Two builders of small welding cells want a bench positioner that they can bolt under a fixed torch: a table turned by a motor on a head tilted by hand, with a chuck for round work, a control box and a pedal. They weld pipe, flanges and small vessels. Plan on 600 a year. It takes 30 kg with the table level and 15 kg with it upright. Somebody will tilt it upright with the full 30 kg on, so the tilt has to hold 57 N m at any angle from 0 to 90 degrees, and one hand must move it with no more than 50 N. The table turns endlessly both ways at 1 to 12 rpm with 23 N m continuous, from 80 W on 110 V single phase. The work carries 200 A of welding return, and the bearings have to survive that.

It bolts to their bench with four M10 on 294 x 452 mm. The table should be at least 280 mm across and no higher than 450 mm when level. It must also take their own chucks: 80 mm register 1.5 mm high, three M8 on a 100 mm circle. Ours should grip 10 to 100 mm outside diameter. Leave at least 20 mm clear through the centre for a purge hose. The machine without box, pedal and leads stays within 450 mm wide and 600 mm deep, everything together under 45 kg. They also want a place on the tilting head for a light torch post, 3 kg at 300 mm out, and a timed mode that triggers the welder. Expect spatter and grinding dust, indoors.

We have sheet metal, welding, machining, gear cutting, grinding and powder coating in house. Outside we can call on foundries, forges, moulders, press shops, extruders, heat treaters and the usual component dealers.

**Design reasoning**

**What the load does to the two axes**

The tilt axis sits 320 mm above the bench and the table face 80 mm above that, so the level table is at 400 mm. The jaws end 72 mm above the face. With 30 kg there and the table upright, the work gives 30 × 9.81 × 0.152 = 45 N m. Table and chuck add about 12 N m, which makes the 57 N m. The rated 15 kg, with its centre 50 mm beyond the jaws, gives 42 N m with table and chuck.

For turning, 23 N m carries 15 kg on an upright table with its centre 140 mm off axis (21 N m), and leaves 2 N m for friction.

**Layout choices**

| Choice | Taken | Alternative | Why the alternative loses |
|---|---|---|---|
| Height of tilt axis | under the table | level with the work, for balance | the uprights would stand outside the chuck levers' 372 mm circle and rise beside the work, in the torch's way |
| Holding the tilt | worm and wheel | friction clamp | 57 N m at 30 mm radius and friction 0.15 needs 12.7 kN, and the operator carries the load when it is released |
| Turning the table | worm gearbox 50:1, then spur pair 3:1 | one worm stage of 150:1 | at module 2 its wheel is 300 mm across |
| Welding return | sprung shoe under the table | cable clamped to the work | endless turning winds it up |
| Frame | 5 mm folded uprights on tube feet | cast uprights | at 8 mm of iron each weighs about 2.8 kg against 1.9, and needs a pattern |
| Chuck | own flat scroll chuck, 72 mm to the jaw tops | standard 160 mm keyed chuck, about 95 mm | puts the 30 kg 23 mm further out, 7 N m more on the tilt |

**Keeping the table clear of the frame**

The table's underside passes 70 mm from the tilt axis at every angle. The uprights are 132 mm wide with a round ear on top, so 4 mm remains when the table faces forward. The feet reach 257 mm ahead of the axis, beyond the work's centre at about 200 mm. The machine therefore does not tip before it is bolted down.

**Tilting 57 N m with one hand**

A single-start worm of module 2 and 26 mm pitch diameter drives 48 teeth. The wheel's pitch radius is 48.1 mm, so the teeth carry 57 / 0.0481 = 1180 N. With friction 0.1 the worm needs 1180 × 0.013 × tan 10.5° = 2.8 N m. That is about 35 N at the 80 mm crank, or about 40 N with bearing friction. Twelve turns cover 90 degrees.

The lead angle is 4.4 degrees, so the gear holds while friction stays above about 0.073. There is no other brake, so the load can come down if grease or vibration lowers the friction. The worm shaft needs one that drags only on the way down and holds at least 1180 × 0.013 × tan 4.4° = 1.2 N m, enough without any friction in the gear.

The wheel has plain helical teeth without a throat, so it touches the worm at points. I estimate about 1700 MPa of contact pressure if one tooth takes everything; bronze would yield, so both are hardened C45. Root stress is 1180 / (14 × 2 × 0.4) = 105 MPa. A 51101 thrust bearing passes the load into the bracket. The bracket's screws stand in slots, so the worm can be raised into mesh. At 0.08 mm backlash the table's rim moves 0.3 mm.

Bare teeth would catch the spatter and grinding dust that falls on them, so a hood of 1.2 mm sheet stands over the wheel and in front of the worm. It clears the teeth by 2.9 mm and the head's cheek by 2.3 mm at every angle. It reaches 54 mm above and ahead of the tilt axis, inside the table's 70 mm. Its side is slotted for the trunnion, so it drops in from above, and with the table upright it lifts out again. Two M4 screws hold it through the right upright.

The trunnions are 25 mm and run in dry flanged bushes at about 6 MPa. One square block on the left upright stops the head 1.5 degrees outside each end.

**Turning, and standing still**

80 W at 1800 rpm is 0.42 N m. Through 150:1 the table turns at 12 rpm. The limit is the gearbox: 8 N m × 3 × 0.96 = 23 N m. Its worm should also hold the table at rest, which is to be tested.

The motor lies parallel to the table, and its gearbox stands 80 mm behind the spindle, which stays free for a 25 mm bore. Two 6008 bearings stand 48 mm apart. The upright 30 kg, with table, chuck and the gear's push, loads the upper one with up to 1.8 kN against a static rating near 11 kN.

**Getting 200 A past the bearings**

A 20 mm copper shoe rubs on the table's underside at 84 mm radius. Its contact face is 283 mm², so it carries 0.7 A/mm². The spring is 12 mm compressed at 5.1 N/mm, which gives 61 N and costs about 1 N m of drag. A laminate bush insulates it. A 35 mm² braid leads to a fixed, insulated M10 terminal in the head's rear wall, so a pull on the return lead cannot lift the shoe. A disc spring keeps that joint tight as the laminate settles.

**Gripping round work**

Two levers turn a two-start scroll, 24 mm of jaw travel a turn. Its lead angle is about 3.3 degrees at 66 mm radius, so the grip should hold. The noses open from almost closed to 114 mm. About 45 N m on the levers should give 2 kN of grip, an estimate to be tested.

The table has the brief's chuck pattern and six slots. A recess under each slot sinks an M8 hexagon head and stops it turning.

**Pieces, materials and processes at 600 a year**

| Pieces | Material | Process and what it asks |
|---|---|---|
| Feet | S235 tube | sawn at 45°, drilled, welded |
| Uprights, head deck | S235, 5 mm | laser and brake; inner radius 5 mm, reliefs at bend ends |
| Head cheeks | S235, 8 mm | laser; trunnion seats milled after welding |
| Torch bracket | S235, 5 mm | laser, welded |
| Head cover, gear guard, tilt hood, control box | DC01 | laser or punch; guard, hood and box are bent |
| Trunnions, pivot flanges, bearing housing, spindle | C45 | turned; bearing seats ground |
| Tilt worm | C45 | turned, hardened, ground bore |
| Worm wheel, spindle gear, pinion | C45 | turned, broached, hobbed, hardened |
| Worm bracket | S235 | milled, bores reamed in line |
| Tie rods | 11SMnPb30 | turned |
| Table, retainer | S235 | cut, turned, drilled; the table's slots milled |
| Chuck body | cast iron | sand cast, then machined |
| Scroll, jaws | 16MnCr5 | milled, case-hardened |
| Earth bush, insulators | phenolic laminate | turned |

Gearmotor, bearings, metal bushes, hand wheel, drive, timer, relays, switches, pedal and connectors are bought.

**Box, leads and modes**

Outside the box only the mains cord and the motor lead carry 110 V; the pedal, relays and timer run on 24 V. On auto, one relay starts the table and another closes a voltage-free contact for the welder. On foot only the table turns. The motor lead has 690 mm between ends that stand about 550 mm apart with the table upright; the slack hangs behind the box. Three studs on the left upright can carry the box.

The power switch is one of four like toggles and hard to find in a hurry, so a latching emergency stop button with a 40 mm red head stands beside the speed knob. It is wired after the power switch and cuts the drive and the 24 V, and with them the welder's trigger. It doesn't stop a welder that was started at its own torch.

**Building and servicing it**

1. Weld the frame sides and the head, mill the head's seats and coat them.
2. Screw on the trunnions, then press on the worm wheel.
3. Fit housing, gearmotor, pinion and spindle, then guard, return terminal and shoe.
4. Slide the head into the left side and close the right side on it.
5. Raise the worm into mesh, drop the hood over the wheel, then fit table and chuck.
6. Wire the box and plug in the leads.

The wheel covers the right trunnion's screws, so it has to come off before they can be tightened. The shoe has about 4 mm of copper to wear.

**Check against the brief**

The model that follows does not yet contain the tilt brake, the lead clip, the worm's cover and the box's filter; all four must be in it before it is released.

| Target | Verdict |
|---|---|
| 30 kg level, 15 kg upright | strength met at the tilt teeth's roots, 105 MPa against at least 300 MPa yield for C45, and in the spindle bearings, 1.8 against 11 kN; wear of the tilt teeth's flanks to be tested; upright missed until the tilt brake is in, as the gear holds 15 kg too only by friction above 0.073; grip to be tested |
| Hold 57 N m | missed: without a brake it depends on friction above 0.073, also under vibration; the brake's build, its drag and its place on the worm shaft have to be worked out, then tested |
| 50 N at the crank | about 40 N, to be tested |
| 0 to 90 degrees | met, stops 1.5 degrees outside |
| Endless, both ways, 12 rpm, 80 W, 110 V | met: no cable turns with the table, and 1800 rpm through 150:1 gives 12 rpm |
| 23 N m | missed by about 1 N m: 23 N m at the spindle, but the shoe's drag takes about 1 N m of it. Question to the buyer: are 22 N m at the work enough? |
| 1 rpm, smoothly | to be tested with the drive |
| 200 A, bearings spared | to be tested for heating, and for stray current through the machine's earth |
| Spatter and dust | missed until worm and box are shielded, then to be tested: guard and sealed bearings protect the turning drive, the hood keeps falling dirt off the tilt gear, whose worm is open below, behind and toward the head; the box's louvres let metal dust in to the 110 V drive and need a filter, with which the box's heating has to be checked |
| Bench and chuck patterns | met: 12 mm holes on 294 x 452 mm; 80 mm register 2 mm deep, three M8 on 100 mm |
| Table 280 mm, height 450 mm | met: 315 and 400 mm |
| Grip 10 to 100 mm | met: almost closed to 114 mm |
| 20 mm through the centre | met: 25 mm |
| 450 x 600 mm | met: about 395 x 511 mm, levers and crank included |
| Under 45 kg | met: 39.0 kg |
| Torch post | strength met: 8.8 N m puts 7 MPa in the bracket's ribs; room still open: with the table level, an arm straight out of the bracket hits the hand wheel, so it must pass under the table's rim and over the wheel before it turns up to the work, a shape to be worked out |
| Timed mode with welder trigger | met, with the lock switch on and the pedal released before the time is up |

Weak spots:
- Tightening the chuck with 45 N m puts 15 N m on a gearbox rated 8 N m running. The supplier has to confirm that as a static load.
- The worm is open below, behind and, through the hood's slot, toward the head, so dust that whirls up from the bench can reach it. It needs a cover on these sides that still lets the worm be raised into mesh.
- Missed: nothing keeps the motor lead clear of the crank. Near 13 degrees of tilt it hangs close to it, so it must be laid to the left. A clip on the left upright must hold it there, with the slack moved from behind the box to between clip and head; the clip's place and the lead's length have to be tried over the whole tilt.
- At 100 mm grip only 40 mm of each jaw's slide is still in the chuck, so the grip test has to include that position.
- The box cover's edges need brushing by hand before coating.

design.py (build123d, millimetres) builds the pieces and their assembly, and ends with product, the parts list, where each made piece names the folder of its shop programs. Its other words: bodies: what moves as one, the first standing still; joins: how the copies of a body hold; joints: a tree, each at 0 in the pose drawn; stops: copies that meet at the end of a range; couples: gears, screws, belts and cables; followers: pushed along until they touch; springs: their two ends; cables: drawn only; order: each copy with the way it comes from, and how far; show: about six seconds of the product at work; comes_out: pulls right out; beside: lies by the product; carries: the load of its use; yearly: how many are made in a year; spec: the ratings, loads, sizes and flows of such a product; turn: leaves its place by turning; drives: what moves each axis; tools: tool points with their payload; unit: two parts of one bought reducer or screw. Part 1 of 4:

FILE: design.py
"""Bench welding positioner, 30 kg: hand-tilted head, motor-driven table, lever chuck, control box and pedal."""

import math

from build123d import *


# Axes
PIVOT_Z = 320  # tilt axis above the bench
TABLE_FACE = 80  # table face above the tilt axis
TILT = 28
OVERRUN = 1.5  # the stops lie this far outside 0 and 90 degrees
TABLE_TURN = 2

# Metric fasteners: pitch, clearance hole, socket head, hexagon key, nut (across flats, height), washer (bore, outside, thickness)
PITCH = {3: 0.5, 4: 0.7, 5: 0.8, 6: 1, 8: 1.25, 10: 1.5}
CLEAR = {3: 3.4, 4: 4.5, 5: 5.5, 6: 6.6, 8: 9, 10: 11}
CAP_HEAD = {4: 7, 5: 8.5, 6: 10, 8: 13}
CAP_KEY = {4: 3, 5: 4, 6: 5, 8: 6}
HEX_HEAD = {6: 4, 10: 6.4}
SUNK_HEAD = 2.24  # ISO 10642 head, in diameters
PAN_HEAD = {3: (5.6, 2.4), 4: (8, 3.1), 5: (9.5, 3.7)}
NUT = {3: (5.5, 2.4), 4: (7, 3.2), 5: (8, 4.7), 6: (10, 5.2), 10: (16, 8.4)}
WASHER = {5: (5.3, 10, 1), 6: (6.4, 12, 1.6), 8: (8.4, 16, 1.6), 10: (10.5, 20, 2)}
LOCK_WASHER = {4: (4.1, 7.6, 0.9), 5: (5.1, 9.2, 1.2), 6: (6.1, 11.8, 1.6)}  # DIN 127 B
WELD_STUD, TERMINAL_T = (8, 1), 0.8  # ISO 13918 PT M4: length, flange; ring terminal
CLINCH_HOLE = 5.4  # for an M4 clinch nut
DRILL_POINT = 140
LEAD_IN = 0.5
EDGE_BREAK = 0.3  # on cut edges that a hand meets

# Frame
PLATE = 5  # uprights, pads and head deck; also their inner bend radius
FOOT_X, FOOT_TUBE, FOOT_WALL, FOOT_R = 147, 45, 3, 5
FOOT_FRONT, FOOT_REAR = -257, 229
ANCHOR_D, ANCHOR_IN, PAD_L = 12, 17, 42
FOOT_TOP = PLATE + FOOT_TUBE
UPRIGHT_X, UPRIGHT_W, UPRIGHT_FLANGE = 137, 132, 24  # inner face, width, flange
UPRIGHT_H, UPRIGHT_REAR_H, UPRIGHT_CORNER = 258, 270, 4  # height of the front and of the rear flange, radius of their corners
EAR_RISE = 3  # middle of the round ear above the front flange
RELIEF_W, RELIEF_IN = 4, 2.5  # bend relief under the ear
ROD_D, ROD_THREAD = 16, 20
RODS = [(-45, 67), (45, 67), (-20, 213)]  # y, z
STUD_D, STUD_L, STUD_TIP, STUD_THREAD = 12, 29, 8, 13
STUDS = [(-46, 225), (46, 225), (0, 115)]  # y, z; the control box can hang on them
TIE_HOLE_D, TIE_HOLES = 4, [(0, 64), (0, 136), (0, 229)]  # for cable ties
STOP_BAR, STOP_L, STOP_AT = 25, 28, 32.5  # square bar; its near faces lie so far behind and below the tilt axis

# Tilt bearings
FLANGE_D, FLANGE_T, FLANGE_PCD = 65, 9, 48
FLANGE_BOSS_D, FLANGE_BOSS_H = 12, 6
FLANGE_SPIGOT, FLANGE_SPIGOT_L, FLANGE_FLOOR = 36, 3.5, 2  # the bush ends flush with the upright, clear of the spanner
PIVOT_BUSH = (25, 28, 11.5, 35, 1.5)  # bore, outside, length, flange, flange thickness
JOURNAL_D, JOURNAL_L, END_PLAY = 24.95, 10.5, 0.05  # play on each side
SHIM = (25.06, 35, 0.5)  # DIN 988; its thickness is picked to suit the frame's width
THRUST_X = UPRIGHT_X + PLATE - FLANGE_SPIGOT_L - PIVOT_BUSH[4] - SHIM[2] - END_PLAY
TRUNNION_SEAT, TRUNNION_SEAT_W = 0.5, 64  # milled across both cheeks after welding
TRUNNION_D, TRUNNION_PCD, TRUNNION_SPIGOT, TRUNNION_SPIGOT_L = 62, 46, 20, 5
TRUNNION_T, TRUNNION_NECK = 9, 30

# Tilt worm gear, single start, right hand
MODULE, PRESSURE_ANGLE, WORM_BACKLASH = 2, 20, 0.04  # off each of the two
WHEEL_TEETH, WHEEL_W, WHEEL_HUB, WHEEL_HUB_L, WHEEL_KEY = 48, 14, 50, 5.5, (8, 7, 18)  # hardened helical teeth without a throat
WORM_PITCH_D, WORM_L, WORM_HUB_D, WORM_HUB_L, WORM_BORE = 26, 24, 20, 10, 12
WORM_ANGLE = math.degrees(math.asin(MODULE / WORM_PITCH_D))
WORM_LEAD = math.pi * MODULE / math.cos(math.radians(WORM_ANGLE))
WHEEL_PITCH_D = WHEEL_TEETH * WORM_LEAD / math.pi
WORM_Z = PIVOT_Z - (WHEEL_PITCH_D + WORM_PITCH_D) / 2
WORM_END, WORM_PIN_D, WORM_PIN_AT = WORM_L / 2 + WORM_HUB_L, 4, 17
WORM_BUSH = (12, 18, 12, 24, 3)
THRUST_BEARING, THRUST_BALL, THRUST_BALLS = (12, 13, 26, 9), 4.76, 11  # 51101: bores of the two washers, outside, height
COLLAR = (28, 11)  # outside, width
FRONT_LUG, REAR_LUG_L = (-26, -17), 26
REAR_LUG_FROM = WORM_END + THRUST_BEARING[3] + WORM_BUSH[4]
REAR_LUG = (REAR_LUG_FROM, REAR_LUG_FROM + REAR_LUG_L)  # it holds the shaft endwise, between thrust bearing and collar
LUG_R, BRACKET_T, BRACKET_TOP = 12, 10, 32
BRACKET_SCREWS, BRACKET_SCREW_UP, MESH_ADJUST = (-18, 40), 23, 1.5  # they stand in slots, so that the worm can be raised into mesh
WORM_WAY = WORM_PITCH_D / 2 + 1  # from the worm to the bar of its bracket
HOOD_R, HOOD_H, HOOD_SLOT = 53, 36.5, 66  # sheet hood over the wheel: inner radius, width, slot for the trunnion's flange
HOOD_LEGS, HOOD_SCREW, HOOD_TAB_IN = (74, 25), (45, -12), 7  # front and rear leg below the tilt axis; screws beside and above it; from there to the tab's end
HAND_WHEEL_D, HAND_WHEEL_Y, HAND_WHEEL_HUB, HAND_WHEEL_PIN, CRANK_R = 180, 160, (30, 26), 7, 80
WORM_SHAFT_D, WORM_SHAFT_FRONT, WORM_SHAFT_REAR = 11.96, FRONT_LUG[0] - 1, HAND_WHEEL_Y + HAND_WHEEL_HUB[1]

# Head; its origin is where the two axes cross
HEAD_LEFT, HEAD_RIGHT, HEAD_W, HEAD_TOP, HEAD_BOTTOM = -117, 97, 132, 30, -31
CHEEK_T, COVER_T, COVER_GAP = 8, 2, 0.5
COVER_TAB, COVER_SCREW, COVER_THREAD, COVER_RELIEF = 62, 24, 8, (2, 26)  # the cover is screwed to the cheeks from below
DECK_LEFT, DECK_RIGHT, DECK_UNDER = HEAD_LEFT + CHEEK_T, HEAD_RIGHT - CHEEK_T, HEAD_TOP - PLATE
NOTCH_LEFT, NOTCH_RIGHT, NOTCH_Y, TONGUE_W = -54, 43, 42, 76  # way for the gearbox
THROUGH_HOLE = 32  # in the cover, under the spindle and the earth stud
POST_X, POST_Z, POST_PLATE, POST_SCREW = 66, -6, (46, 48), (15, 16)  # bracket for the torch post
RIB_H, RIB_L, RIB_TIP, RIB_X, RIB_HOLE = 40, 32, 10, 5, 8.5
SPARE_HOLES = [(x, z) for x in (-50, 50) for z in (-19, 2)]  # M5, in the front wall
WHEEL_X = HEAD_RIGHT - TRUNNION_SEAT + TRUNNION_T + WHEEL_HUB_L
WORM_X = WHEEL_X + WHEEL_W / 2
WORM_OFF = UPRIGHT_X - WORM_X

# Spindle and its drive
BEARING = (40, 68, 15)  # 6008
BEARING_Z, BEARING_SPAN, BEARING_SHOULDER, SPACER_D = -17, 48, 62, 47
BEARING_FLOAT = 0.1  # between the lower outer ring and its shoulder, so that the locknut doesn't preload the balls
HOUSING_D, HOUSING_FLANGE, HOUSING_FLANGE_T, HOUSING_PCD = 78, 104, 7, 91
HOUSING_TOP = BEARING_Z + BEARING_SPAN + BEARING[2]
SPINDLE_BORE, SPINDLE_FLANGE, SPINDLE_FLANGE_T, SPINDLE_PCD, SPINDLE_PILOT = 25, 76, 8, 60, 7
LOCKNUT = (40, 1.5, 58, 11)  # KMK 8: thread, pitch, outside, height
GEAR_TEETH, GEAR_W, GEAR_HUB, GEAR_HUB_L, GEAR_KEY, BACKLASH = 60, 14, 48, 2, (8, 7, 14), 0.15
PINION_TEETH, PINION_W, PINION_BORE, PINION_KEY, PINION_Z = 20, 16, 14, (5, 5, 12), 47
KEY_SEAT = {5: (3, 2.3), 8: (4, 3.3)}  # DIN 6885: depth in the shaft and in the hub
GEAR_CENTRES = MODULE * (GEAR_TEETH + PINION_TEETH) / 2
GEARBOX_RATIO, GEARBOX_CENTRES, GEARBOX_DROP, GEARBOX_SPIGOT, GEARBOX_PCD, GEARBOX_W = 50, 25, 45, 40, 55, 70
GUARD_T, GUARD_R, GUARD_NOSE, GUARD_H, GUARD_TAB, GUARD_TAB_AT, GUARD_SEAM = 1.2, 64.5, 35, 36, 16, 14, 1
GUARD_LEAN = math.degrees(math.asin((GUARD_R - GUARD_NOSE) / GEAR_CENTRES))
GUARD_SIDE = GEAR_CENTRES * math.cos(math.radians(GUARD_LEAN))
GUARD_SCREW_OUT, LID_HOLES = 11, (SPINDLE_FLANGE + 3, 12)  # round the spindle and the pinion's screw
MOTOR_D, MOTOR_FROM, MOTOR_YOKE_L, MOTOR_CAP_L, BRUSH_CAP_D = 66, 45, 91, 27, 17
YOKE_BORE = 57  # the yoke's wall carries the magnets' flux
BRUSH_BOSS_D, GLAND_ANGLE, TIE_SCREW_PCD, TIE_SCREW_ANGLE = 21, 150, 59, 60  # angles from the upper brush

# Welding current return, 200 A
EARTH_X, SHOE_D, SHOE_H, SHOE_THREAD, SHOE_GIVE = -84, 20, 26, 16, 10
EARTH_BUSH_D, EARTH_BUSH_SEAT, EARTH_BUSH_Z, EARTH_BUSH_FLOOR = 32, 25, (10, 64), 8
EARTH_SPRING = (17, 1.8, 38)  # outside, wire, free length
EARTH_STUD_L, SHOE_WEAR = 80, 6
BRAID_END, BRAID_HOLE_IN = (20, 25, 3), 10  # pressed end of the braid: width, length, thickness
RETURN_Z, RETURN_HOLE, RETURN_BOLT_L = 2, 16.5, 45  # the fixed terminal in the head's rear wall
INSULATOR = (24, 4, 16, 2)  # flange and its thickness, spigot and its length
DISC_SPRING_OD, DISC_SPRING_ID, DISC_SPRING_T, DISC_SPRING_H0 = 20, 10.2, 1.1, 0.45  # DIN 2093 A 20: it keeps the braid clamped as the laminate settles
DISC_SPRING_L0 = DISC_SPRING_T + DISC_SPRING_H0

# Table
TABLE_D, TABLE_T, RING_R, RING_DEPTH = 315, 10, 117, 0.5
SLOT_W, SLOT_END, SLOTS = 8.5, 142, 6
SLOT_START = 99  # the recess is clear of the earth shoe's track
HEAD_RECESS_W, HEAD_RECESS_DEPTH, HEAD_RECESS_OVER = 13.5, 5.5, 4.5  # under each slot: sinks an ISO 4017 M8 head and keeps it from turning
TABLE_UNDER = TABLE_FACE - TABLE_T

# Chuck; heights from the table face. Mounting: three M8 on a 100 circle, 80 bore
CHUCK_D, CHUCK_BORE, CHUCK_PCD, CHUCK_TURN = 236, 80, 100, 90
CHUCK_RIM_Z, CHUCK_FACE, CHUCK_CBORE, CHUCK_SEAT = 12, 29, 14, 20.5
RAIL_TOP, RAIL_W, RAIL_ROOT, RAIL_FILLET = 34, 42, 46, 2
OILER_R, OILER_ANGLE, OILER_D = 78, 55, 8
CHUCK_HUB_D, CHUCK_RECESS_D, RECESS_TOP = 120, 226, 20.2
RETAINER_D, RETAINER_T, RETAINER_BORE, REGISTER, RETAINER_ANGLES = 136, 6, 75, 1.5, (30, 150, 270)
SCROLL_D, SCROLL_UNDER, SCROLL_FLOOR, SCROLL_TOP = 224, 9, 16, 20  # the levers' screws end below the floor, clear of the jaws' teeth
SCROLL_LEAD, SCROLL_STARTS, SCROLL_START_R, SCROLL_ARCS, RIDGE_W = 24, 2, 66, 14, 5.8  # arcs of 45 degrees
SCROLL_PITCH = SCROLL_LEAD / SCROLL_STARTS
SCROLL_TURN = 84
LEVER_W, LEVER_T, LEVER_FROM, LEVER_TIP, LEVER_SCREWS = 22, 6, 70, 186, (78, 102)
JAW_W, JAW_PLAY, JAW_TRAVEL = 16, 0.05, 55
WING_W, WING_T, TOOTH_T, TOOTH_H, TOOTH_R = 24, 5, 6, 3.6, 55
WING_GROOVE = (WING_W + 4 * JAW_PLAY, WING_T + 2 * JAW_PLAY)
BASE_JAW_FROM, JAW_END, BASE_JAW_H, JAW_HOLES, JAW_THREAD = 30, 100, 12, (36, 52, 68, 84), 8
JAW_TIP, NOSE_END, NOSE_H, NOSE_FLAT, SHANK_H, JAW_SEAT, JAW_CBORE = 2, 22, 40, 4, 19, 13.8, 9  # the bore is clear between the noses
JAW_MARK, MARK_W, MARK_DEPTH = 76, 1.5, 0.8  # groove round the heel
TENON_W, TENON_L, TENON_H, TENON_PLAY, TENON_SLOT_DEPTH = 6, 15, 2.7, 0.03, 3  # across the top jaw's sole, between its screws
TENON_SLOTS = [(a + b) / 2 for a, b in zip(JAW_HOLES, JAW_HOLES[1:])]
TOP_JAW_W = JAW_W - 0.2  # only the base jaw slides on the slot's flanks
SERRATION_W, SERRATION_DEPTH, SERRATION_PITCH, SERRATIONS = 2, 0.8, 4, 9  # across the nose
JAW_Z = SCROLL_TOP + JAW_PLAY
MOUNT_ANGLES, JAW_ANGLES = (60, 180, 300), (0, 120, 240)

# Control box; its origin is the middle of the lower front edge
BOX_AT, BOX_TURN = (-292, -63, 3), 2
BOX_W, BOX_L, BOX_H, BOX_T, BOX_LIP, VISOR = 100, 222, 200, 1.2, 20, 21
VISOR_Z = 190  # the side slopes out to the visor up to here
BOX_SCREW_IN, BOX_TOP_SCREWS = 10, (16, 200)
LOUVRE, LOUVRE_YS, LOUVRE_Z, LOUVRE_PITCH, LOUVRE_ROWS = (68, 10, 4), (58, 154), 36, 15.5, 9
HANDLE_X, HANDLE_Y, HANDLE_SIZE, HANDLE_HOLES = -4, 103, (23, 116, 36), 96
PANEL_PITCH, ROW_TOP, ROW_MID, KNOB_Z, TIMER_Z = 26.5, 172, 135, 98, 36
PANEL_X = 1.5
SWITCH_HOLE, POT_HOLE, TIMER_CUT, GLAND_HOLE = 12.4, 8.4, 45.3, 16.4  # with room for the powder coat
TIMER_BODY = 44.6  # DIN 43700, 48 x 48
TOGGLES = [(PANEL_X + PANEL_PITCH, ROW_TOP), *((PANEL_X + k * PANEL_PITCH, ROW_MID) for k in (-1, 0, 1))]  # power, auto or foot, lock, direction
LAMP_AT, BUTTON_AT = (PANEL_X - PANEL_PITCH, ROW_TOP), (PANEL_X, ROW_TOP)
KNOB_AT, EMERGENCY_AT = (PANEL_X - PANEL_PITCH, KNOB_Z), (20, KNOB_Z)
TOGGLE_SWING, BUTTON_TRAVEL = 7, 2
EMERGENCY_D, EMERGENCY_TRAVEL, EMERGENCY_BACK = 40, 4, 34  # head, travel, end of the terminals
SOCKETS, FUSE_AT, GLAND_AT = [(-10, 120), (-10, 85), (-10, 50)], (-10, 165), (26, 30)  # rear wall: motor, pedal, welder
EARTH_STUDS = [(30, 66), (30, 98), (30, 130)]  # on bare metal: for the cord alone, for motor and supply, for drive and cover
DRIVE_AT, DRIVE_SIZE, DRIVE_HOLES = (122, 132), (110, 90, 40), (96, 76)  # on the right wall: y, z
SUPPLY_AT, SUPPLY_SIZE, SUPPLY_HOLES, SUPPLY_STEP = (140, 40), (62.5, 51, 28), 39, 14  # under the drive
RELAYS, RELAY_HOLES = [(-28, 152), (0, 152)], 59  # on the floor
SOCKET_D, SOCKET_PINS = (20, 16, 16), (3, 3, 2)  # no plug fits another's socket; their seats are left bare, which earths the shells
COVER_EARTH_AT = (-25, 190)  # under the top: x, y
FLOOR_LIP = 9
BOX_FEET = [(x, y) for x in (-36, 36) for y in (18, BOX_L - 18)]
HANG_AT = (111, 188)  # the upper studs' middle on the right wall; the hung box stays under the chuck levers

# Pedal, mains plug and motor lead
PEDAL_AT, PEDAL_SIZE, PEDAL_HINGE = (-225, -158, 0), (58, 86, 28), (16, 16)
MAINS_PLUG_AT = (-240, 245, 0)
MOTOR_LEAD_LOOP = [((-210, 290, 60), (-0.4, 1, -0.5)), ((-262, 335, 62), (-1, 0, 0.5)), ((-298, 275, 112), (-0.25, -1, 0.4))]  # place, direction: slack for the tilt, behind the box

BASE = (Align.CENTER, Align.CENTER, Align.MIN)
TOP = (Align.CENTER, Align.CENTER, Align.MAX)


def polar(r, degrees):
    return r * math.cos(math.radians(degrees)), r * math.sin(math.radians(degrees))


def circle_of(pcd, count, first=0):
    return [polar(pcd / 2, first + 360 * k / count) for k in range(count)]


def corners(a, b):
    return [(i * a, j * b) for i in (-1, 1) for j in (-1, 1)]


def half_section(points):
    """The section of a round piece, from (diameter, z) corners."""
    with BuildSketch(Plane.XZ) as section:
        Polygon(*[(d / 2, z) for d, z in points], align=None)
    return section.sketch


def ring_section(bore, outside, z0, z1, c=LEAD_IN):
    """The section of a ring with four broken edges."""
    return half_section([(bore + 2 * c, z0), (outside - 2 * c, z0), (outside, z0 + c), (outside, z1 - c), (outside - 2 * c, z1), (bore + 2 * c, z1), (bore, z1 - c), (bore, z0 + c)])


def drilled_depth(d, thread):
    return thread + 2 * PITCH[d]


def tapped_hole(d, thread):
    """A blind thread that runs down from z = 0, with its core hole and the drill's point."""
    core, depth = round(d - PITCH[d] + 0.01, 1), drilled_depth(d, thread)
    point = core / 2 / math.tan(math.radians(DRILL_POINT / 2))
    with BuildPart() as hole:
        revolve(half_section([(0, 0), (d, 0), (d, -thread), (core, -thread), (core, -depth), (0, -depth - point)]), Axis.Z)
    return hole.part


def bent_section(points, t):
    """The section of a bent sheet whose outer face runs through points, turning left; the inner radius is t."""
    with BuildLine() as path:
        FilletPolyline(*points, radius=2 * t)
    with BuildSketch() as section:
        with BuildLine():
            add(path.line)
            offset(amount=t, side=Side.LEFT)
        make_face()
    return section.sketch


def gear_outline(teeth, helix=0, backlash=BACKLASH):
    """Involute teeth with a gap on +x."""
    module = MODULE / math.cos(math.radians(helix))
    r, angle = module * teeth / 2, math.radians(PRESSURE_ANGLE)
    base, root, tip = r * math.cos(angle), r - 1.25 * MODULE, r + MODULE

    def flank(radius):
        roll = math.acos(min(base / radius, 1))
        return math.degrees((math.pi * module / 2 + backlash) / (2 * r) + math.tan(roll) - roll - math.tan(angle) + angle)

    low = max(base, root)
    radii = (low, (low + tip) / 2, tip)
    with BuildSketch() as outline:
        with BuildLine():
            for k in range(teeth):
                gap, following = 360 * k / teeth, 360 * (k + 1) / teeth
                ThreePointArc(*[polar(root, gap + side * flank(low)) for side in (-1, 0, 1)])
                for side in (-1, 1):
                    ThreePointArc(*[polar(radius, gap + side * flank(radius)) for radius in radii])
                    if low > root:
                        Line(polar(root, gap + side * flank(low)), polar(low, gap + side * flank(low)))
                ThreePointArc(polar(tip, gap + flank(tip)), polar(tip, (gap + following) / 2), polar(tip, following - flank(tip)))
        make_face()
    return outline.sketch


def keyway(bore, key):
    """DIN 6885 keyway of a hub, on +x."""
    with BuildSketch() as way:
        Rectangle(bore / 2 + KEY_SEAT[key[0]][1], key[0], align=(Align.MIN, Align.CENTER))
    return way.sketch


def key_seat(shaft, key, z):
    """DIN 6885 seat in a shaft along z, on +x."""
    with BuildPart() as seat:
        with BuildSketch(Plane.YZ.offset(shaft / 2 - KEY_SEAT[key[0]][0])):
            with Locations((0, z)):
                SlotOverall(key[2], key[0], rotation=90)
        extrude(amount=key[1])
    return seat.part


# ---- Frame

ANCHORS = (FOOT_FRONT + ANCHOR_IN, FOOT_REAR - ANCHOR_IN)


def make_foot():
    with BuildPart() as foot:
        with BuildSketch(Plane.XZ.offset(-FOOT_REAR)):
            with Locations((0, FOOT_TUBE / 2)):
                RectangleRounded(FOOT_TUBE, FOOT_TUBE, FOOT_R)
                RectangleRounded(FOOT_TUBE - 2 * FOOT_WALL, FOOT_TUBE - 2 * FOOT_WALL, FOOT_R - FOOT_WALL, mode=Mode.SUBTRACT)
        extrude(amount=FOOT_REAR - FOOT_FRONT)
        with BuildSketch(Plane.YZ):
            Polygon((FOOT_FRONT, 0), (FOOT_REAR, 0), (FOOT_REAR - FOOT_TUBE, FOOT_TUBE), (FOOT_FRONT + FOOT_TUBE, FOOT_TUBE), align=None)
        extrude(amount=FOOT_TUBE, both=True, mode=Mode.INTERSECT)
        with Locations(*[(0, y) for y in ANCHORS]):
            Hole(ANCHOR_D / 2)
    return foot.part


def make_foot_pad():
    with BuildPart() as pad:
        with BuildSketch():
            with Locations((0, PAD_L / 2 - ANCHOR_IN)):
                RectangleRounded(FOOT_TUBE, PAD_L, FOOT_WALL)
            Circle(ANCHOR_D / 2, mode=Mode.SUBTRACT)
        extrude(amount=PLATE)
    return pad.part


def upright_holes(side):
    """(across, up, diameter) from the upright's foot; side -1 is the left one, 1 the right."""
    holes = [(y, z, CLEAR[8]) for y, z in RODS] + [(y, PIVOT_Z + z, CLEAR[6]) for y, z in circle_of(FLANGE_PCD, 4, 45)]
    if side < 0:
        holes += [(y, z, CLEAR[6]) for y, z in STUDS] + [(y, z, TIE_HOLE_D) for y, z in TIE_HOLES]
    else:
        holes += [(k * HOOD_SCREW[0], PIVOT_Z + HOOD_SCREW[1], CLEAR[4]) for k in (-1, 1)]
    return [(side * y, z - FOOT_TOP, d) for y, z, d in holes]


def flange_tops(side):
    """(way across the upright, height) of its front and its rear flange."""
    return [(-side, UPRIGHT_H), (side, UPRIGHT_REAR_H)]


def ear_outline(side):
    """What stands above the upright's flanges, with its two reliefs."""
    neck = UPRIGHT_W / 2 - 2 * PLATE - RELIEF_IN + RELIEF_W / 2
    with BuildSketch() as ear:
        with Locations((0, UPRIGHT_H + EAR_RISE)):
            Circle(UPRIGHT_W / 2)
        with Locations(*[(k * UPRIGHT_W / 2, top + RELIEF_W) for k, top in flange_tops(side)]):
            Rectangle(UPRIGHT_W, UPRIGHT_W, align=(Align.CENTER, Align.MAX), mode=Mode.SUBTRACT)
        tips = ear.vertices().sort_by(Axis.X)
        fillet([tips[0], tips[-1]], PLATE)
        for k, top in flange_tops(side):
            with Locations((k * neck / 2, top + RELIEF_W / 2)):
                Rectangle(neck, RELIEF_W)
            with Locations((k * neck, top + RELIEF_W / 2)):
                Circle(RELIEF_W / 2, mode=Mode.SUBTRACT)
    return ear.sketch


def upright(side):
    half = UPRIGHT_W / 2
    with BuildPart() as plate:
        with BuildSketch(Plane.XZ):
            add(bent_section([(-half, UPRIGHT_FLANGE), (-half, 0), (half, 0), (half, UPRIGHT_FLANGE)], PLATE))
        extrude(amount=-UPRIGHT_REAR_H)
        with Locations((-side * half, UPRIGHT_H)):
            Box(UPRIGHT_W, UPRIGHT_W, UPRIGHT_W, align=(Align.CENTER, Align.MIN, Align.CENTER), mode=Mode.SUBTRACT)
        fillet([edge for edge in plate.edges().filter_by(Axis.X).group_by(Axis.Z)[-1] if edge.center().Y > 1], UPRIGHT_CORNER)
        extrude(ear_outline(side), PLATE, dir=(0, 0, 1))
        with Locations((0, PIVOT_Z - FOOT_TOP)):
            Hole(FLANGE_SPIGOT / 2 + 0.15)
        for x, y, d in upright_holes(side):
            with Locations((x, y)):
                Hole(d / 2)
    return plate.part


def make_left_upright():
    return upright(-1)


BRACKET_SLOTS, BRACKET_SLOT_L = [(y, WORM_Z + BRACKET_SCREW_UP - FOOT_TOP) for y in BRACKET_SCREWS], CLEAR[8] + 2 * MESH_ADJUST


def make_right_upright():
    with BuildPart() as plate:
        add(upright(1))
        with BuildSketch():
            with Locations(*BRACKET_SLOTS):
                SlotOverall(BRACKET_SLOT_L, CLEAR[8], rotation=90)
        extrude(amount=PLATE, mode=Mode.SUBTRACT)
    return plate.part


def make_stop_block():
    with BuildPart() as block:
        Box(STOP_BAR, STOP_BAR, STOP_L, align=BASE)
    return block.part


def make_tie_rod():
    with BuildPart() as rod:
        Cylinder(ROD_D / 2, 2 * UPRIGHT_X)
        chamfer(rod.edges().filter_by(GeomType.CIRCLE), LEAD_IN)
        with Locations((0, 0, UPRIGHT_X), Location((0, 0, -UPRIGHT_X), (180, 0, 0))):
            add(tapped_hole(8, ROD_THREAD), mode=Mode.SUBTRACT)
    return rod.part


STUD_RELIEF = (6.3, 2)  # diameter, width
BOX_STUD = [(0, 0), (STUD_D - 1, 0), (STUD_D, LEAD_IN), (STUD_D, STUD_L - LEAD_IN), (STUD_D - 1, STUD_L), (STUD_RELIEF[0], STUD_L), (STUD_RELIEF[0], STUD_L + STUD_RELIEF[1]),
            (8, STUD_L + STUD_RELIEF[1]), (8, STUD_L + STUD_TIP - 0.8), (6.4, STUD_L + STUD_TIP), (0, STUD_L + STUD_TIP)]


def make_box_stud():
    with BuildPart() as stud:
        revolve(half_section(BOX_STUD), Axis.Z)
        add(tapped_hole(6, STUD_THREAD), rotation=(180, 0, 0), mode=Mode.SUBTRACT)
    return stud.part


def make_pivot_flange():
    """The seat is H7, chamfered for the bend of the bush's flange."""
    seat, bend, floor, top = PIVOT_BUSH[1], PIVOT_BUSH[4], FLANGE_T - FLANGE_FLOOR, FLANGE_T + FLANGE_BOSS_H
    with BuildPart() as flange:
        revolve(half_section([(0, top), (0, floor), (seat, floor), (seat, bend - FLANGE_SPIGOT_L), (seat + 2 * bend, -FLANGE_SPIGOT_L), (FLANGE_SPIGOT - 1, -FLANGE_SPIGOT_L), (FLANGE_SPIGOT, LEAD_IN - FLANGE_SPIGOT_L),
                              (FLANGE_SPIGOT, 0), (FLANGE_D - 1, 0), (FLANGE_D, LEAD_IN), (FLANGE_D, FLANGE_T - 1), (FLANGE_D - 2, FLANGE_T), (FLANGE_BOSS_D, FLANGE_T), (FLANGE_BOSS_D, top - LEAD_IN), (FLANGE_BOSS_D - 1, top)]), Axis.Z)
        with Locations(*circle_of(FLANGE_PCD, 4, 45)):
            Hole(CLEAR[6] / 2)
        with Locations((0, 0, top)):
            CounterSinkHole(4 / 2, SUNK_HEAD * 2, counter_sink_angle=90)
    return flange.part


# ---- Tilt: trunnions and worm gear

LEFT_HUB_L, RIGHT_HUB_L = THRUST_X + HEAD_LEFT + TRUNNION_SEAT, THRUST_X - HEAD_RIGHT + TRUNNION_SEAT
WHEEL_BORE, WHEEL_SEAT = TRUNNION_NECK, TRUNNION_NECK + 0.05  # H7/u6
WHEEL_KEY_Z = TRUNNION_T + 1 + WHEEL_KEY[2] / 2
TRUNNION_SCREWS = circle_of(TRUNNION_PCD, 4, 45)


def trunnion(neck, length):
    spigot, end = TRUNNION_SPIGOT - 0.04, length + JOURNAL_L
    with BuildPart() as blank:
        revolve(half_section([(0, -TRUNNION_SPIGOT_L), (TRUNNION_SPIGOT - 1, -TRUNNION_SPIGOT_L), (spigot, LEAD_IN - TRUNNION_SPIGOT_L), (spigot, 0), (TRUNNION_D - 1, 0), (TRUNNION_D, LEAD_IN), (TRUNNION_D, TRUNNION_T - LEAD_IN),
                              (TRUNNION_D - 1, TRUNNION_T), (neck, TRUNNION_T), (neck, length - LEAD_IN), (neck - 1, length), (JOURNAL_D, length), (JOURNAL_D, end - 1), (JOURNAL_D - 2, end), (0, end)]), Axis.Z)
        with Locations(*[(x, y, TRUNNION_T) for x, y in TRUNNION_SCREWS]):
            CounterSinkHole(CLEAR[6] / 2, SUNK_HEAD * 3, counter_sink_angle=90)
    return blank.part


def make_left_trunnion():
    return trunnion(TRUNNION_NECK, LEFT_HUB_L)


def make_right_trunnion():
    with BuildPart() as keyed:
        add(trunnion(WHEEL_SEAT, RIGHT_HUB_L))
        add(key_seat(WHEEL_BORE, WHEEL_KEY, WHEEL_KEY_Z), mode=Mode.SUBTRACT)
    return keyed.part


WHEEL_TWIST = math.degrees(WHEEL_W * math.tan(math.radians(WORM_ANGLE)) / (WHEEL_PITCH_D / 2))


def make_worm_wheel():
    teeth = gear_outline(WHEEL_TEETH, WORM_ANGLE, WORM_BACKLASH)
    with BuildPart() as wheel:
        loft([Location((0, 0, k * WHEEL_W), (0, 0, k * WHEEL_TWIST)) * teeth for k in (0, 1)], ruled=True)
        Cylinder(WHEEL_HUB / 2, WHEEL_HUB_L, align=TOP)
        revolve(half_section([(0, -WHEEL_HUB_L), (WHEEL_BORE + 2, -WHEEL_HUB_L), (WHEEL_BORE, 1 - WHEEL_HUB_L), (WHEEL_BORE, WHEEL_W), (0, WHEEL_W)]), Axis.Z, mode=Mode.SUBTRACT)
        extrude(keyway(WHEEL_BORE, WHEEL_KEY), WHEEL_W, both=True, mode=Mode.SUBTRACT)
    return wheel.part


WORM_TIP_D, WORM_ROOT_D = WORM_PITCH_D + 2 * MODULE, WORM_PITCH_D - 2.5 * MODULE
WORM_ROOT_W = WORM_LEAD / 2 + WORM_BACKLASH - 2.5 * MODULE * math.tan(math.radians(PRESSURE_ANGLE))
WORM_BLANK = [(WORM_HUB_D - 1, WORM_END), (WORM_HUB_D, WORM_END - LEAD_IN), (WORM_HUB_D, WORM_L / 2), (WORM_TIP_D, WORM_L / 2 - 2), (WORM_TIP_D, 2 - WORM_L / 2), (WORM_HUB_D, -WORM_L / 2)]


def make_worm():
    """The middle of a groove lies on +x at z = 0."""
    flare = WORM_ROOT_W / 2 + (WORM_TIP_D - WORM_ROOT_D + 1) / 2 * math.tan(math.radians(PRESSURE_ANGLE))
    with BuildPart() as groove:
        section = half_section([(WORM_ROOT_D, -WORM_ROOT_W / 2), (WORM_TIP_D + 1, -flare), (WORM_TIP_D + 1, flare), (WORM_ROOT_D, WORM_ROOT_W / 2)])
        sweep(section, Edge.make_helix(WORM_LEAD, WORM_LEAD, WORM_PITCH_D / 2), is_frenet=True)
    with BuildPart() as worm:
        revolve(half_section([(WORM_BORE, -WORM_L / 2), (WORM_BORE, WORM_END), *WORM_BLANK]), Axis.Z)
        for turn in range(-3, 3):
            with Locations((0, 0, turn * WORM_LEAD)):
                add(groove.part, mode=Mode.SUBTRACT)
        with Locations(Location((0, 0, WORM_PIN_AT), (0, 90, 0))):
            Hole(WORM_PIN_D / 2)
    return worm.part


SHAFT_PINS = (WORM_PIN_AT, HAND_WHEEL_Y + HAND_WHEEL_PIN)


def make_worm_shaft():
    with BuildPart() as shaft:
        with Locations((0, 0, WORM_SHAFT_FRONT)):
            Cylinder(WORM_SHAFT_D / 2, WORM_SHAFT_REAR - WORM_SHAFT_FRONT, align=BASE)
        chamfer(shaft.edges().filter_by(GeomType.CIRCLE), 1)
        with Locations(*[Location((0, 0, z), (0, 90, 0)) for z in SHAFT_PINS]):
            Hole(WORM_PIN_D / 2)
    return shaft.part


BRACKET_LUGS = [(-end, -start) for start, end in (REAR_LUG, FRONT_LUG)]
BRACKET_THREADS = [(-y, BRACKET_SCREW_UP) for y in BRACKET_SCREWS]


def make_worm_bracket():
    """Lies on the upright at z = 0; the worm runs along x at y = 0, with the front at +x."""
    (rear_end, gap_from), (gap_to, front_end) = BRACKET_LUGS
    peak, corner = WORM_OFF + LUG_R, LUG_R / 2
    with BuildPart() as bracket:
        with BuildSketch(Plane.YZ.offset(rear_end)):
            Polygon((-LUG_R, 0), (BRACKET_TOP, 0), (BRACKET_TOP, BRACKET_T), (LUG_R, BRACKET_T), (LUG_R, peak - corner), (corner, peak), (-corner, peak), (-LUG_R, peak - corner), align=None)
        extrude(amount=front_end - rear_end)
        with BuildSketch():
            with Locations((gap_from, WORM_WAY)):
                RectangleRounded(gap_to - gap_from, 2 * BRACKET_TOP, 4.5, align=(Align.MIN, Align.MAX))
        extrude(amount=BRACKET_T, mode=Mode.SUBTRACT)
        with Locations((gap_from, 0, BRACKET_T)):
            Box(gap_to - gap_from, 2 * BRACKET_TOP, peak, align=(Align.MIN, Align.CENTER, Align.MIN), mode=Mode.SUBTRACT)
        with Locations(Location((0, 0, WORM_OFF), (0, 90, 0))):
            Hole(WORM_BUSH[1] / 2)
        with Locations(*BRACKET_THREADS):
            Hole(8 / 2)
    return bracket.part


def hood_outline(grow):
    """Open below; the rear leg, at -x, ends over the worm's bracket."""
    r, (front_leg, rear_leg) = HOOD_R + grow, HOOD_LEGS
    with BuildSketch() as outline:
        Circle(r)
        Rectangle(2 * r, front_leg, align=(Align.CENTER, Align.MAX))
        with Locations((0, -rear_leg)):
            Rectangle(2 * r, 2 * r, align=(Align.MAX, Align.MAX), mode=Mode.SUBTRACT)
    return outline.sketch


def make_tilt_hood():
    """Lies on the upright at z = 0, with the front at +x."""
    r, (out, up), (gap, bend) = HOOD_R + GUARD_T, HOOD_SCREW, GUARD_RELIEF
    with BuildPart() as hood:
        extrude(hood_outline(GUARD_T) - hood_outline(0), HOOD_H, dir=(0, 0, 1))
        with Locations((0, up)):
            Box(3 * r, GUARD_TAB + 2 * gap, bend, align=BASE, mode=Mode.SUBTRACT)
        with BuildSketch(Plane.XZ.offset(-up)):
            add(bent_section([(-r, bend), (-r, 0), (r, 0), (r, bend)], GUARD_T))
        extrude(amount=GUARD_TAB / 2, both=True)
        with Locations((0, up)):
            Box(2 * (out - HOOD_TAB_IN), 2 * GUARD_TAB, 2 * bend, mode=Mode.SUBTRACT)  # leaves a tab on each leg
        with Locations((-out, up), (out, up)):
            Hole(CLINCH_HOLE / 2)
    return hood.part


def make_hood_side():
    with BuildPart() as side:
        with BuildSketch():
            add(hood_outline(GUARD_T))
            Circle(HOOD_SLOT / 2, mode=Mode.SUBTRACT)
            Rectangle(HOOD_SLOT, 2 * HOOD_R, align=(Align.CENTER, Align.MAX), mode=Mode.SUBTRACT)
        extrude(amount=GUARD_T)
    return side.part


# ---- Head

GEARBOX_SCREWS = [(x, GEAR_CENTRES + y) for x, y in circle_of(GEARBOX_PCD, 4, 45)]
HOUSING_SCREWS = circle_of(HOUSING_PCD, 4, 45)
POST_SCREWS = [(POST_X + x, POST_Z + z) for x, z in corners(*POST_SCREW)]
GUARD_SCREWS = [(k * x, y) for x, y, _ in [Vector(GUARD_R + GUARD_SCREW_OUT, GUARD_TAB_AT).rotate(Axis.Z, GUARD_LEAN)] for k in (-1, 1)]
DECK_BORES = [((0, 0), HOUSING_D + 0.3), ((0, GEAR_CENTRES), GEARBOX_SPIGOT + 0.3), ((EARTH_X, 0), EARTH_BUSH_SEAT)]
NOTCH_FLOOR = HEAD_W / 2 - 2 * PLATE - RELIEF_IN


def tongue_outline():
    with BuildSketch() as tongue:
        with Locations((0, NOTCH_FLOOR)):
            Rectangle(TONGUE_W, GEAR_CENTRES - NOTCH_FLOOR, align=(Align.CENTER, Align.MIN))
        with Locations((0, GEAR_CENTRES)):
            Circle(TONGUE_W / 2)
    return tongue.sketch


def make_head_deck():
    half = HEAD_W / 2
    with BuildPart() as deck:
        with BuildSketch(Plane.YZ.offset(DECK_LEFT)):
            add(bent_section([(half, HEAD_BOTTOM), (half, HEAD_TOP), (-half, HEAD_TOP), (-half, HEAD_BOTTOM)], PLATE))
        extrude(amount=DECK_RIGHT - DECK_LEFT)
        with Locations((NOTCH_LEFT, NOTCH_FLOOR)):
            Box(NOTCH_RIGHT - NOTCH_LEFT, HEAD_W, HEAD_W, align=(Align.MIN, Align.MIN, Align.CENTER), mode=Mode.SUBTRACT)
        with BuildSketch(Plane.XY.offset(DECK_UNDER)):
            add(tongue_outline())
        extrude(amount=PLATE)
        for places, d in [*(([at], d) for at, d in DECK_BORES), (GEARBOX_SCREWS, CLEAR[6]), (HOUSING_SCREWS, 5), (GUARD_SCREWS, 4)]:
            with Locations(*[(x, y, HEAD_TOP) for x, y in places]):
                Hole(d / 2, PLATE)
        with Locations(*[Location((x, half, z), (-90, 0, 0)) for x, z in POST_SCREWS], *[Location((x, -half, z), (90, 0, 0)) for x, z in SPARE_HOLES]):
            Hole(5 / 2, PLATE)
        with Locations(Location((EARTH_X, half, RETURN_Z), (-90, 0, 0))):
            Hole(RETURN_HOLE / 2, PLATE)
    return deck.part


def make_head_cheek():
    """Its outer face is z = 0."""
    with BuildPart() as cheek:
        with BuildSketch() as outline:
            with Locations((0, HEAD_BOTTOM)):
                Rectangle(HEAD_W, HEAD_TOP - HEAD_BOTTOM, align=(Align.CENTER, Align.MIN))
            fillet(outline.vertices().group_by(Axis.Y)[-1], 2 * PLATE)
            fillet(outline.vertices().group_by(Axis.Y)[0], 3)
            with Locations((0, HEAD_BOTTOM)):
                Rectangle(COVER_TAB + 2 * COVER_GAP, 2 * COVER_T, mode=Mode.SUBTRACT)
        extrude(amount=-CHEEK_T)
        Box(TRUNNION_SEAT_W, HEAD_W, TRUNNION_SEAT, align=TOP, mode=Mode.SUBTRACT)
        Hole(TRUNNION_SPIGOT / 2)
        with Locations(*TRUNNION_SCREWS):
            Hole(6 / 2)
        with Locations(*[Location((k * COVER_SCREW, HEAD_BOTTOM + COVER_T, -CHEEK_T / 2), (90, 0, 0)) for k in (-1, 1)]):
            add(tapped_hole(4, COVER_THREAD), mode=Mode.SUBTRACT)
    return cheek.part


COVER_SCREWS = [(x, k * COVER_SCREW) for x in (HEAD_LEFT + CHEEK_T / 2, HEAD_RIGHT - CHEEK_T / 2) for k in (-1, 1)]


def make_head_cover():
    with BuildPart() as cover:
        with BuildSketch():
            with Locations(((HEAD_LEFT + HEAD_RIGHT) / 2, 0)):
                RectangleRounded(DECK_RIGHT - DECK_LEFT - 2 * COVER_GAP, HEAD_W - 2 * PLATE - 2 * COVER_GAP, 2)
                RectangleRounded(HEAD_RIGHT - HEAD_LEFT, COVER_TAB, 2)
            with Locations((HEAD_LEFT, 0), (HEAD_RIGHT, 0)):
                Rectangle(*COVER_RELIEF, mode=Mode.SUBTRACT)  # for the trunnions' flanges
            with Locations((NOTCH_LEFT, NOTCH_Y)):
                Rectangle(NOTCH_RIGHT - NOTCH_LEFT, HEAD_W, align=(Align.MIN, Align.MIN), mode=Mode.SUBTRACT)
            with Locations((0, 0), (EARTH_X, 0)):
                Circle(THROUGH_HOLE / 2, mode=Mode.SUBTRACT)
            with Locations(*COVER_SCREWS):
                Circle(CLEAR[4] / 2, mode=Mode.SUBTRACT)
        extrude(amount=COVER_T)
    return cover.part


def make_post_plate():
    with BuildPart() as plate:
        with BuildSketch():
            RectangleRounded(*POST_PLATE, 3)
            with Locations(*corners(*POST_SCREW)):
                Circle(CLEAR[5] / 2, mode=Mode.SUBTRACT)
        extrude(amount=PLATE)
    return plate.part


def make_post_rib():
    with BuildPart() as rib:
        with BuildSketch() as outline:
            Polygon((0, -RIB_H / 2), (RIB_L, -RIB_TIP), (RIB_L, RIB_TIP), (0, RIB_H / 2), align=None)
            fillet(outline.vertices().group_by(Axis.X)[-1], PLATE)
            with Locations((RIB_L - 1.5 * RIB_HOLE, 0)):
                Circle(RIB_HOLE / 2, mode=Mode.SUBTRACT)
        extrude(amount=PLATE)
    return rib.part


def guard_outline(grow):
    with BuildSketch() as outline:
        Circle(GUARD_R + grow)
        with Locations((0, GEAR_CENTRES)):
            Circle(GUARD_NOSE + grow)
        (x0, y0), (x1, y1) = polar(GUARD_R + grow, GUARD_LEAN), polar(GUARD_NOSE + grow, GUARD_LEAN)
        Polygon((-x0, y0), (x0, y0), (x1, GEAR_CENTRES + y1), (-x1, GEAR_CENTRES + y1), align=None)
    return outline.sketch


GUARD_RELIEF = (1.5, 2.5 * GUARD_T)  # width, height


def make_gear_guard():
    with BuildPart() as guard:
        extrude(guard_outline(GUARD_T) - guard_outline(0), GUARD_H, dir=(0, 0, 1))
        with Locations((0, GEAR_CENTRES + GUARD_NOSE)):
            Box(GUARD_SEAM, 4 * GUARD_T, GUARD_H, align=BASE, mode=Mode.SUBTRACT)
        for turn, along in ((GUARD_LEAN, GUARD_TAB_AT), (180 - GUARD_LEAN, -GUARD_TAB_AT)):
            root = Rotation(0, 0, turn) * Location((GUARD_R, along))
            with Locations(root):
                Box(4 * GUARD_T, GUARD_TAB + 2 * GUARD_RELIEF[0], GUARD_RELIEF[1], align=BASE, mode=Mode.SUBTRACT)
            with BuildSketch(Plane(root * Plane.XZ.location)):
                add(bent_section([(0, GUARD_RELIEF[1]), (0, 0), (GUARD_SCREW_OUT + 6, 0)], GUARD_T))
            extrude(amount=GUARD_TAB / 2, both=True)
        with Locations(*GUARD_SCREWS):
            Hole(CLEAR[4] / 2)
    return guard.part


def make_guard_lid():
    with BuildPart() as lid:
        with BuildSketch():
            add(guard_outline(GUARD_T))
            for y, d in zip((0, GEAR_CENTRES), LID_HOLES):
                with Locations((0, y)):
                    Circle(d / 2, mode=Mode.SUBTRACT)
        extrude(amount=GUARD_T)
    return lid.part


HOUSING_SEAT = BEARING[1] + 0.02  # H7: the outer rings of the bearings 6008 slide in
HOUSING_SHOULDERS = (BEARING_Z + BEARING[2] + BEARING_FLOAT, BEARING_Z + BEARING_SPAN)


def make_bearing_housing():
    seat, (low, high), lip = HOUSING_SEAT, HOUSING_SHOULDERS, HEAD_TOP + HOUSING_FLANGE_T
    with BuildPart() as housing:
        revolve(half_section([(seat + 1, BEARING_Z), (HOUSING_D - 2, BEARING_Z), (HOUSING_D, BEARING_Z + 1), (HOUSING_D, HEAD_TOP), (HOUSING_FLANGE - 1, HEAD_TOP), (HOUSING_FLANGE, HEAD_TOP + LEAD_IN),
                              (HOUSING_FLANGE, lip - LEAD_IN), (HOUSING_FLANGE - 1, lip), (HOUSING_D, lip), (HOUSING_D, HOUSING_TOP - LEAD_IN), (HOUSING_D - 1, HOUSING_TOP), (seat + 1, HOUSING_TOP),
                              (seat, HOUSING_TOP - LEAD_IN), (seat, high), (BEARING_SHOULDER, high), (BEARING_SHOULDER, low), (seat, low), (seat, BEARING_Z + LEAD_IN)]), Axis.Z)
        with Locations(*HOUSING_SCREWS):
            Hole(CLEAR[5] / 2)
    return housing.part


SPINDLE_END, SPINDLE_SHOULDER, SPINDLE_TOP = BEARING_Z - LOCKNUT[3], TABLE_UNDER - SPINDLE_FLANGE_T, TABLE_UNDER + SPINDLE_PILOT
SPINDLE_D = BEARING[0] + 0.01  # k6 in bearings 6008
SPINDLE_RELIEF = (37.6, BEARING_Z - 1.65, BEARING_Z + 1.5)  # diameter, from, to
GEAR_KEY_Z = (HOUSING_TOP + SPINDLE_SHOULDER) / 2


def make_spindle():
    thread, (relief, low, high), pilot = LOCKNUT[0], SPINDLE_RELIEF, BEARING[0] - 0.04
    with BuildPart() as spindle:
        revolve(half_section([(SPINDLE_BORE, SPINDLE_END), (thread - 2, SPINDLE_END), (thread, SPINDLE_END + 1), (thread, low), (relief, low), (relief, high), (SPINDLE_D, high), (SPINDLE_D, SPINDLE_SHOULDER),
                              (SPINDLE_FLANGE - 1, SPINDLE_SHOULDER), (SPINDLE_FLANGE, SPINDLE_SHOULDER + LEAD_IN), (SPINDLE_FLANGE, TABLE_UNDER - LEAD_IN), (SPINDLE_FLANGE - 1, TABLE_UNDER), (pilot, TABLE_UNDER),
                              (pilot, SPINDLE_TOP - 1), (pilot - 2, SPINDLE_TOP), (SPINDLE_BORE, SPINDLE_TOP)]), Axis.Z)
        with Locations(*[(x, y, TABLE_UNDER) for x, y in circle_of(SPINDLE_PCD, 6)]):
            Hole(6 / 2, SPINDLE_FLANGE_T)
        add(key_seat(BEARING[0], GEAR_KEY, GEAR_KEY_Z), mode=Mode.SUBTRACT)
    return spindle.part


SPACER_L, SPACER_BORE = BEARING_SPAN - BEARING[2], BEARING[0] + 0.2


def make_spacer():
    with BuildPart() as spacer:
        revolve(ring_section(SPACER_BORE, SPACER_D, 0, SPACER_L), Axis.Z)
    return spacer.part


def make_spindle_gear():
    length = GEAR_W + GEAR_HUB_L
    with BuildPart() as gear:
        extrude(gear_outline(GEAR_TEETH), GEAR_W, dir=(0, 0, 1))
        Cylinder(GEAR_HUB / 2, GEAR_HUB_L, align=TOP)
        revolve(half_section([(0, -GEAR_HUB_L), (BEARING[0], -GEAR_HUB_L), (BEARING[0], GEAR_W - 1), (BEARING[0] + 2, GEAR_W), (0, GEAR_W)]), Axis.Z, mode=Mode.SUBTRACT)
        extrude(keyway(BEARING[0], GEAR_KEY), length, both=True, mode=Mode.SUBTRACT)
    return gear.part


def make_pinion():
    with BuildPart() as pinion:
        extrude(gear_outline(PINION_TEETH), PINION_W, dir=(0, 0, 1))
        revolve(half_section([(0, 0), (PINION_BORE + 1, 0), (PINION_BORE, LEAD_IN), (PINION_BORE, PINION_W), (0, PINION_W)]), Axis.Z, mode=Mode.SUBTRACT)
        extrude(keyway(PINION_BORE, PINION_KEY), PINION_W, mode=Mode.SUBTRACT)
    return pinion.part


SPRING_SEAT = EARTH_BUSH_Z[0] + EARTH_BUSH_FLOOR
SPRING_L = TABLE_UNDER - SHOE_H - SPRING_SEAT


def make_earth_bush():
    (low, high), bore, seat = EARTH_BUSH_Z, SHOE_D + 0.2, EARTH_BUSH_SEAT + 0.08
    with BuildPart() as bush:
        revolve(half_section([(10.5, low), (EARTH_BUSH_SEAT - 2, low), (seat, low + 1), (seat, HEAD_TOP), (EARTH_BUSH_D, HEAD_TOP), (EARTH_BUSH_D, high - LEAD_IN), (EARTH_BUSH_D - 1, high),
                              (bore + 1, high), (bore, high - LEAD_IN), (bore, SPRING_SEAT), (10.5, SPRING_SEAT)]), Axis.Z)
    return bush.part


def make_earth_shoe():
    with BuildPart() as shoe:
        Cylinder(SHOE_D / 2, SHOE_H, align=BASE)
        chamfer(shoe.edges().filter_by(GeomType.CIRCLE), LEAD_IN)
        add(tapped_hole(10, SHOE_THREAD + 1), rotation=(180, 0, 0), mode=Mode.SUBTRACT)
    return shoe.part


def make_earth_spring():
    with BuildPart() as spring:
        Cylinder(EARTH_SPRING[0] / 2, SPRING_L, align=BASE)
        Hole(EARTH_SPRING[0] / 2 - EARTH_SPRING[1])
    return spring.part


def make_earth_insulator():
    """Its flange lies on the wall at z = 0."""
    flange, thickness, spigot, length = INSULATOR
    with BuildPart() as insulator:
        revolve(half_section([(10.5, -length), (spigot - 1, -length), (spigot, LEAD_IN - length), (spigot, 0), (flange, 0), (flange, thickness), (10.5, thickness)]), Axis.Z)
    return insulator.part


# ---- Table and chuck

TABLE_MOUNTS = [polar(CHUCK_PCD / 2, CHUCK_TURN + a) for a in MOUNT_ANGLES]
TABLE_SECTION = [(BEARING[0] + 1, -TABLE_T), (TABLE_D - 2, -TABLE_T), (TABLE_D, 1 - TABLE_T), (TABLE_D, -1), (TABLE_D - 2, 0), (CHUCK_BORE + 1, 0), (CHUCK_BORE, -LEAD_IN),
                 (CHUCK_BORE, -REGISTER - 0.5), (BEARING[0], -REGISTER - 0.5), (BEARING[0], LEAD_IN - TABLE_T)]

def make_table():
    """Its face is z = 0."""
    with BuildPart() as table:
        revolve(half_section(TABLE_SECTION), Axis.Z)
        revolve(half_section([(2 * (RING_R + RING_DEPTH), 0), (2 * RING_R, -RING_DEPTH), (2 * (RING_R - RING_DEPTH), 0)]), Axis.Z, mode=Mode.SUBTRACT)
        with BuildSketch():
            with PolarLocations((SLOT_START + SLOT_END) / 2, SLOTS):
                SlotOverall(SLOT_END - SLOT_START, SLOT_W)
        extrude(amount=-TABLE_T, mode=Mode.SUBTRACT)
        with BuildSketch(Plane.XY.offset(-TABLE_T)):
            with PolarLocations((SLOT_START + SLOT_END) / 2, SLOTS):
                SlotOverall(SLOT_END - SLOT_START + 2 * HEAD_RECESS_OVER, HEAD_RECESS_W)
        extrude(amount=HEAD_RECESS_DEPTH, mode=Mode.SUBTRACT)
        with Locations(*[(x, y, -REGISTER - 0.5) for x, y in circle_of(SPINDLE_PCD, 6)]):
            CounterSinkHole(CLEAR[6] / 2, SUNK_HEAD * 3, counter_sink_angle=90)
        with Locations(*TABLE_MOUNTS):
            Hole(8 / 2)
    return table.part


CHUCK_MOUNTS = [polar(CHUCK_PCD / 2, a) for a in MOUNT_ANGLES]
RETAINER_SCREWS = [polar(CHUCK_PCD / 2, a) for a in RETAINER_ANGLES]
RETAINER_THREAD = 12


def rails(top, reach):
    """The three raised jaw guides."""
    lean = (RAIL_ROOT - RAIL_W) / 2 * (top - CHUCK_FACE) / (RAIL_TOP - CHUCK_FACE)
    with BuildPart() as guides:
        for angle in JAW_ANGLES:
            with BuildSketch(Plane.YZ.rotated((0, 0, angle))) as section:
                Polygon((-RAIL_ROOT / 2, CHUCK_FACE), (RAIL_ROOT / 2, CHUCK_FACE), (RAIL_ROOT / 2 - lean, top), (lean - RAIL_ROOT / 2, top), align=None)
                with Locations((0, CHUCK_FACE)):
                    Rectangle(RAIL_ROOT + 2 * RAIL_FILLET, RAIL_FILLET, align=(Align.CENTER, Align.MAX))
                fillet(section.vertices().group_by(Axis.Y)[1].sort_by(Axis.X)[1:3], RAIL_FILLET)
            extrude(amount=reach)
    return guides.part


def make_chuck_body():
    with BuildPart() as body:
        Cylinder(CHUCK_D / 2, CHUCK_FACE, align=BASE)
        add(rails(RAIL_TOP, CHUCK_D / 2))
        revolve(half_section([(CHUCK_BORE + 1, RETAINER_T), (CHUCK_HUB_D - 1, RETAINER_T), (CHUCK_HUB_D, RETAINER_T + LEAD_IN), (CHUCK_HUB_D, RECESS_TOP), (CHUCK_RECESS_D, RECESS_TOP), (CHUCK_RECESS_D, CHUCK_RIM_Z),
                              (CHUCK_D - 1, CHUCK_RIM_Z), (CHUCK_D, CHUCK_RIM_Z + LEAD_IN), (CHUCK_D, RAIL_TOP), (CHUCK_BORE, RAIL_TOP), (CHUCK_BORE, RETAINER_T + LEAD_IN)]), Axis.Z, mode=Mode.INTERSECT)
        for angle in JAW_ANGLES:
            with BuildSketch(Plane.YZ.rotated((0, 0, angle))):
                with Locations((0, SCROLL_FLOOR)):
                    Rectangle(JAW_W + JAW_PLAY, RAIL_TOP, align=(Align.CENTER, Align.MIN))
                with Locations((0, SCROLL_TOP)):
                    Rectangle(*WING_GROOVE, align=(Align.CENTER, Align.MIN))
            extrude(amount=CHUCK_D, mode=Mode.SUBTRACT)
        with Locations(*[(x, y, CHUCK_FACE) for x, y in CHUCK_MOUNTS]):
            CounterBoreHole(CLEAR[8] / 2, CHUCK_CBORE / 2, CHUCK_FACE - CHUCK_SEAT)
        with Locations(*[Location((x, y, RETAINER_T), (180, 0, 0)) for x, y in RETAINER_SCREWS]):
            add(tapped_hole(5, RETAINER_THREAD), mode=Mode.SUBTRACT)
        with Locations(polar(OILER_R, OILER_ANGLE)):
            Hole(OILER_D / 2)
    return body.part


RETAINER_SPIGOT = CHUCK_BORE - 0.06


def make_retainer():
    top = RETAINER_T + REGISTER
    with BuildPart() as retainer:
        revolve(half_section([(RETAINER_BORE, -REGISTER), (RETAINER_SPIGOT - 1, -REGISTER), (RETAINER_SPIGOT, LEAD_IN - REGISTER), (RETAINER_SPIGOT, 0), (RETAINER_D - 1, 0), (RETAINER_D, LEAD_IN), (RETAINER_D, RETAINER_T - LEAD_IN),
                              (RETAINER_D - 1, RETAINER_T), (RETAINER_SPIGOT, RETAINER_T), (RETAINER_SPIGOT, top - LEAD_IN), (RETAINER_SPIGOT - 1, top), (RETAINER_BORE, top)]), Axis.Z)
        with Locations(*CHUCK_MOUNTS):
            Hole(CLEAR[8] / 2)
        with Locations(*[Location((x, y, 0), (180, 0, 0)) for x, y in RETAINER_SCREWS]):
            CounterSinkHole(CLEAR[5] / 2, SUNK_HEAD * 2.5, counter_sink_angle=90)
    return retainer.part


def spiral_arcs(first, last):
    """The middle line of a ridge, an involute drawn from eight centres: (centre, radius, start angle) for each 45 degrees."""
    step = SCROLL_LEAD / 8
    return [(polar(step / 2 / math.sin(math.pi / 8), 45 * k + 112.5), SCROLL_START_R + (k + 0.5) * step, 45 * k) for k in range(first, last)]


def ridge_outline():
    arcs = spiral_arcs(0, SCROLL_ARCS)
    with BuildSketch() as ridge:
        with BuildLine():
            flanks = [[CenterArc(centre, r + side * RIDGE_W / 2, start, 45) for centre, r, start in arcs] for side in (-1, 1)]
            SagittaArc(flanks[1][0] @ 0, flanks[0][0] @ 0, RIDGE_W / 2)
            SagittaArc(flanks[0][-1] @ 1, flanks[1][-1] @ 1, RIDGE_W / 2)
        make_face()
    return ridge.sketch
